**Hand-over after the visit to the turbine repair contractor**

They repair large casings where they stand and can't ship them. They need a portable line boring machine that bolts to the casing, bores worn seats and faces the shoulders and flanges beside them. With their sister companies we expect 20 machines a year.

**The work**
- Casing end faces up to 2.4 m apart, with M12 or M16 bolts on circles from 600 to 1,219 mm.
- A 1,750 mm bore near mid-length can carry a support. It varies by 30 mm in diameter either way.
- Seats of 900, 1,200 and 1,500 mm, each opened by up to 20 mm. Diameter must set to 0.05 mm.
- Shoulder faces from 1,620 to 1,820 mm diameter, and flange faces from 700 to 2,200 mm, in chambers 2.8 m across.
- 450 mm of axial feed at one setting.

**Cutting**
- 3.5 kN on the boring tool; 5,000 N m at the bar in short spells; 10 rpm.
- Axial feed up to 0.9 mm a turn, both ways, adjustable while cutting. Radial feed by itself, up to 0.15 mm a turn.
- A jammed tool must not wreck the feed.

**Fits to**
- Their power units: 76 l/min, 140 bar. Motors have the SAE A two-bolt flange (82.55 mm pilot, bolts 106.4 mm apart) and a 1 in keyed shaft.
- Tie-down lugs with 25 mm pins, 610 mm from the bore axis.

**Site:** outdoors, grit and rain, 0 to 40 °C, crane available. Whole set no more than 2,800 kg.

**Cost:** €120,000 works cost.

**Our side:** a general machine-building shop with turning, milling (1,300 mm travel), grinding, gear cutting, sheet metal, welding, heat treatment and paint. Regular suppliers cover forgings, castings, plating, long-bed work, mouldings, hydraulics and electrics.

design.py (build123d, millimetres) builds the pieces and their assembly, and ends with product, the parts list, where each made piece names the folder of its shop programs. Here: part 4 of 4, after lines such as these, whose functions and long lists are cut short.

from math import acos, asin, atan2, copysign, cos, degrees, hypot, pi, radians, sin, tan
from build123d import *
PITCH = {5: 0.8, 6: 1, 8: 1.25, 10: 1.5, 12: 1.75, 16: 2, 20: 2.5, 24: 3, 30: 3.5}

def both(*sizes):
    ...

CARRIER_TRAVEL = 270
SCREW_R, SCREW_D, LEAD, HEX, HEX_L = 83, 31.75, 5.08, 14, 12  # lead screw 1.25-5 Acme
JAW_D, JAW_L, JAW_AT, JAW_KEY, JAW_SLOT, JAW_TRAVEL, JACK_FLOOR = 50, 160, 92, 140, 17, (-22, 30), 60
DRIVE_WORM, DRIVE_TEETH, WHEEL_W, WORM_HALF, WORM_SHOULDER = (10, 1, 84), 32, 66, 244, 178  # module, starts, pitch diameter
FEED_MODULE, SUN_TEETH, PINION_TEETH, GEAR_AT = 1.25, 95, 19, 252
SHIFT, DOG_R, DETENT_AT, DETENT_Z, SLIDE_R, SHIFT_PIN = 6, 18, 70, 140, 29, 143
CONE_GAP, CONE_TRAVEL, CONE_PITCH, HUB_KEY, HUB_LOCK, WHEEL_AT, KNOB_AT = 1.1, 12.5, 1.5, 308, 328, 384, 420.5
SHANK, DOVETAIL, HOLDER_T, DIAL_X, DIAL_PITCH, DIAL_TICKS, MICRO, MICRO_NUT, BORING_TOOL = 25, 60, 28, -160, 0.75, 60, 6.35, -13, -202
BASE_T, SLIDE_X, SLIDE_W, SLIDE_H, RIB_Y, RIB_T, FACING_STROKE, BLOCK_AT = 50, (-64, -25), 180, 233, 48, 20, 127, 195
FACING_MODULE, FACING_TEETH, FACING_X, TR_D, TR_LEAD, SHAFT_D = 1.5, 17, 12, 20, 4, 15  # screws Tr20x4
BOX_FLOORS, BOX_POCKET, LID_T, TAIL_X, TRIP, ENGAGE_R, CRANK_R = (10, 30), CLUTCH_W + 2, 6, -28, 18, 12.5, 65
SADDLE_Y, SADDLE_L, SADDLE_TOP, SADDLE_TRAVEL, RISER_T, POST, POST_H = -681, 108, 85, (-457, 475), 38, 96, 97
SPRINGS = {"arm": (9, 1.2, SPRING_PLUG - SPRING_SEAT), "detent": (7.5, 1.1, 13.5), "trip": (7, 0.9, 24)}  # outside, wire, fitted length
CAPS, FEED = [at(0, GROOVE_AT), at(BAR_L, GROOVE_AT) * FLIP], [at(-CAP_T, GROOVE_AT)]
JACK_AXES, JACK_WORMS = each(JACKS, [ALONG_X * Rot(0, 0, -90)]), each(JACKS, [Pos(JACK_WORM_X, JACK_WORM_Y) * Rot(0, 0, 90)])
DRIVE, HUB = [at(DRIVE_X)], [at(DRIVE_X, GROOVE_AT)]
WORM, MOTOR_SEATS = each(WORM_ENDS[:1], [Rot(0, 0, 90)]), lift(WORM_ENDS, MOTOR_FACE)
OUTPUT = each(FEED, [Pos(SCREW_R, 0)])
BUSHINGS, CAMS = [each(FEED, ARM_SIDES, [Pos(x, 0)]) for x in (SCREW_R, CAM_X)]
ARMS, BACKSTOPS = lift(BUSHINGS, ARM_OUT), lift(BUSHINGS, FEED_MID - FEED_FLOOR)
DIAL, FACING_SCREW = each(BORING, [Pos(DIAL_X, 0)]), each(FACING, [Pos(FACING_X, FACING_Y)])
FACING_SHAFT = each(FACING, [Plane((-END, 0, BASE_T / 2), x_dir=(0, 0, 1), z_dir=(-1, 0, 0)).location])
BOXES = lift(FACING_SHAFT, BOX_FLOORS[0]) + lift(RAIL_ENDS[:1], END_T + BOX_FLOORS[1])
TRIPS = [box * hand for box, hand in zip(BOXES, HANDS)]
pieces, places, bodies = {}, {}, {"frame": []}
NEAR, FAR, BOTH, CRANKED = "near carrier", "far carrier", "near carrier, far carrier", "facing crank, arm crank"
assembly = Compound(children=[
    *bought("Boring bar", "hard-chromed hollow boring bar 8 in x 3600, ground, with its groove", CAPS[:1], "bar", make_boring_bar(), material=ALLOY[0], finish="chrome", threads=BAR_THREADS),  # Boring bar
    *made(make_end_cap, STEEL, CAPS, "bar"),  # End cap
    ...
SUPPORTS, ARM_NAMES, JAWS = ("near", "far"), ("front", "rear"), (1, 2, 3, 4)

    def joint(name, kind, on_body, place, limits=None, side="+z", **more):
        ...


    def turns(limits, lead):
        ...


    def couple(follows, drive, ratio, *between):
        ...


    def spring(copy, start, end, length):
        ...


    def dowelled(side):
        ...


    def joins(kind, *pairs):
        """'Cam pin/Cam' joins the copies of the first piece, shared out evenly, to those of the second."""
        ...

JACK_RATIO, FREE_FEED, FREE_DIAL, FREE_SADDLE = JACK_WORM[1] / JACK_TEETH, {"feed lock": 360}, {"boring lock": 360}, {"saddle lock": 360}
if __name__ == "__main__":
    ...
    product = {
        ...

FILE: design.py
        "joins": [*joins("weld", "Leg foot-1/Long leg-1", "Leg foot-2/Long leg-2", "Leg foot-3/Short leg-1", "Leg foot-4/Short leg-2", "Leg head-1/Long leg-1", "Leg head-2/Long leg-2",
                         "Leg head-3/Short leg-1", "Leg head-4/Short leg-2", "Slide foot/Facing slide", "Slide rib/Facing slide", "Slide rib/Slide foot", "Arm tube-1/Weight rail", "Arm tube-2/Slide rail"),  # MIG fillets
                  *joins("press", "Cap bush/End cap", "Feed bush-1/Feed body", "Feed bush-2/Feed body", "Feed bush-3/Feed cover", "Feed bearing outer/Feed cover",
                         "Backstop cup-1/Feed cover", "Backstop cup-2/Feed body", "Cap dowel/End cap", "Cover dowel/Feed body", "Rim dowel/Drive housing", "Torque dowel/Drive housing-2", "Half dowel/Carrier body",
                         *[f"Support {kind}-{i}/" + ("Spherical ring-1", "Spherical ring-2", "Rigid housing")[(i - 1) // 2] for kind in ("seal", "cup") for i in range(1, 7)],
                         "Support cone/Bearing sleeve", "Hub seal/Drive housing", "Hub cup/Drive housing", "Worm seal/Motor carrier", "Worm cup/Motor carrier",
                         "Feed clutch cup/Ratchet arm", "Trip clutch cup/Trip ratchet", "Cam pin/Cam", "Dog pin/Direction slide", "Shifter pin/Shifter disc", "Gear pin/Helical gear", "Shear pin/Crank",
                         "Wheel dowel/Worm wheel", "Post dowel/Tool post", "Plate pin/Arm tube", "Hub cone/Wheel carrier", "Worm cone/Drive worm"),
                  *joins("clamp", "Collar half/Boring bar", "Outer raceway/Spherical ring"), *joins("snap", "Feed circlip/Feed cover"),
                  # Thread-locking compound, on the threads that are set and not tightened
                  *joins("glue", "Preload nut/Bearing sleeve", "Jaw key/Centring block", "Tube key/Torque hub", "Nut keeper/Torque hub", "Spring plug-1/Feed cover", "Spring plug-2/Feed body",
                         "Detent plug/Feed body", "Trip plug-1/Round box", "Trip plug-2/Square box", "Trip rod/Trip ratchet", "Way screw/Tool block", "Gib screw/Saddle",
                         "Drag screw/Boring carriage", "Thrust nut/End cap")],
        "joints": [
            joint("motor", "hinge", "frame", WORM[0]), joint("bar", "hinge", "frame", DRIVE[0]),
            joint("camshaft", "hinge", "bar", CAMS[0]),
            *[joint(f"{n} arm", "hinge", "bar", place, (-0.5, 6)) for n, place in zip(ARM_NAMES, ARMS)],
            *[joint(f"{n} bushing", "hinge", "bar", OUTPUT[0]) for n in ARM_NAMES],
            joint("feed", "hinge", "bar", OUTPUT[0], turns(both(CARRIER_TRAVEL), LEAD)),
            joint("shifter", "slide", "frame", FEED[0], both(SHIFT), holds_by=["Detent ball-1", "Direction slide-1"]), joint("slide", "slide", "feed", OUTPUT[0], both(SHIFT)),
            *[joint(f"ball {i}", "slide", "bar", places[f"Detent ball-{i}"], (-0.1, 1)) for i in (1, 2)],
            joint("feed lock", "screw", "frame", places["Feed lock-1"], (0, 360), pitch=PITCH[8]),
            joint("handwheel", "hinge", "frame", FEED[0], turns((-CONE_TRAVEL, 0), CONE_PITCH), after=FREE_FEED, holds_by=["Feed lock-1", "Adjusting nut-1"]),
            joint("cones", "slide", "frame", FEED[0], (-CONE_TRAVEL, 0)),
            *[joint(name, "slide", "bar", OUTPUT[0], both(CARRIER_TRAVEL)) for name in (NEAR, FAR)],
            joint("boring lock", "screw", "boring carriage", places["Boring lock-1"], (0, 360), pitch=PITCH[6]),
            joint("dial", "hinge", NEAR, DIAL[0], turns(both(MICRO), DIAL_PITCH), after=FREE_DIAL, holds_by=["Boring gib-1", "Boring holder-1"]), joint("boring carriage", "slide", NEAR, DIAL[0], both(MICRO)),
            joint("facing crank", "hinge", NEAR, FACING_SHAFT[0], turns((0, FACING_STROKE), TR_LEAD)), joint("facing screw", "hinge", NEAR, FACING_SCREW[0]),
            joint("tool block", "slide", NEAR, FACING_SCREW[0], (-FACING_STROKE, 0)),
            joint("saddle lock", "screw", "saddle", places["Saddle lock-1"], (0, 360), pitch=PITCH[5]),
            joint("arm crank", "hinge", FAR, BOXES[1], turns(SADDLE_TRAVEL, TR_LEAD), after=FREE_SADDLE, holds_by=["Gib-1", "Slide rail-1"]), joint("saddle", "slide", FAR, BOXES[1], SADDLE_TRAVEL),
            joint("facing trip", "hinge", NEAR, TRIPS[0], (-TRIP, 0)), joint("arm trip", "hinge", FAR, TRIPS[1], (-TRIP, 0)),
            *[j for i, worm, axis in zip(JAWS, JACK_WORMS, JACK_AXES) for j in (
                joint(f"jack worm {i}", "hinge", "frame", worm, turns(JAW_TRAVEL, PITCH[24] * JACK_RATIO)), joint(f"jackscrew {i}", "hinge", "frame", axis), joint(f"jaw {i}", "slide", "frame", axis, JAW_TRAVEL))]],
        "couples": [
            couple("bar", "motor", -DRIVE_WORM[1] / DRIVE_TEETH, "Worm wheel-1", "Drive worm-1"), couple("camshaft", "bar", SUN_TEETH / PINION_TEETH, "Camshaft-1", "Drive gear-1"),
            couple(NEAR, "feed", -LEAD / 360, "Lead nut-1", "Lead screw-1"), couple(FAR, "feed", -LEAD / 360, "Lead nut-2", "Lead screw-1"),
            couple("cones", "handwheel", -CONE_PITCH / 360, "Adjusting tube-1", "Adjusting nut-1"), couple("boring carriage", "dial", -DIAL_PITCH / 360, "Dial nut-1", "Dial screw-1"),
            couple("slide", "shifter", 1, "Direction slide-1", "Shifter disc-1"),
            couple("facing screw", "facing crank", -1, "Helical gear-2", "Helical gear-1"), couple("tool block", "facing screw", -TR_LEAD / 360, "Tool block-1", "Facing screw-1"),
            couple("saddle", "arm crank", -TR_LEAD / 360, "Saddle nut-1", "Arm lead screw-1"),
            *[c for i in JAWS for c in (couple(f"jackscrew {i}", f"jack worm {i}", JACK_RATIO, f"Jack gear-{i}", f"Jack worm-{i}"), couple(f"jaw {i}", f"jackscrew {i}", -PITCH[24] / 360, f"Jaw-{i}", f"Jackscrew-{i}"))]],
        "followers": [*[{"joint": f"{n} arm", "between": [f"Cam follower-{i}", f"Cam-{i}"], "toward": 1} for i, n in enumerate(ARM_NAMES, 1)],
                      *[{"joint": f"ball {i}", "between": [f"Detent ball-{i}", "Direction slide-1"], "toward": -1} for i in (1, 2)]],
        "springs": [*[spring(f"Arm spring-{i}", f"{n} arm", "bar", SPRINGS["arm"][2]) for i, n in enumerate(ARM_NAMES, 1)],
                    *[spring(f"Detent spring-{i}", f"ball {i}", "bar", SPRINGS["detent"][2]) for i in (1, 2)],
                    spring("Trip spring-1", "facing trip", NEAR, SPRINGS["trip"][2]), spring("Trip spring-2", "arm trip", FAR, SPRINGS["trip"][2])],
        # The dowel holes of the worm wheel are reamed through its carrier; those of the carrier halves are blind, and have close positions
        "tolerances": {"together": [["Worm wheel", "Wheel carrier"]], "Carrier body": dowelled(1), "Carrier cap": dowelled(-1)},
        # The worm passes on about two thirds of the power in its oil bath, so the bar's rated torque takes 275 N m at the motor
        "spec": {"size": [2420, 4120, 1820], "grams": 2500000, "mates": [["Motor carrier-1", "holes 106.4"]],
                 "work": [{"drive": "motor", "by": "motor", "out": "bar", "newtons": 6000000, "rated": 400000},
                          {"drive": "facing crank", "by": "hand", "out": "tool block", "travel": FACING_STROKE, "newtons": 1500},
                          {"drive": "arm crank", "by": "hand", "out": "saddle", "travel": SADDLE_TRAVEL[1] - SADDLE_TRAVEL[0], "newtons": 1500},
                          {"drive": "dial", "by": "hand", "out": "boring carriage", "travel": 2 * MICRO, "newtons": 50}],
                 "loads": [{"joint": "bar", "newton_metres": 6000}, {"on": "Cutting tool-1", "newtons": 4000, "way": [1, 0, 0]}]},
        "show": [{"move": {"shifter": SHIFT, **FREE_SADDLE}, "seconds": 0.5},
                 {"move": {"motor": -360 * DRIVE_TEETH, "feed": -72, "front bushing": -72}, "seconds": 4, "steady": True},
                 {"move": {"facing trip": -TRIP, "facing crank": -TRIP, "arm trip": -TRIP, "arm crank": TRIP}, "seconds": 0.4},
                 {"move": {"facing trip": 0, "arm trip": 0, "shifter": 0}, "seconds": 0.4},
                 {"move": {"feed": -16000, "facing crank": -9000, "arm crank": -27000}, "seconds": 2}]}
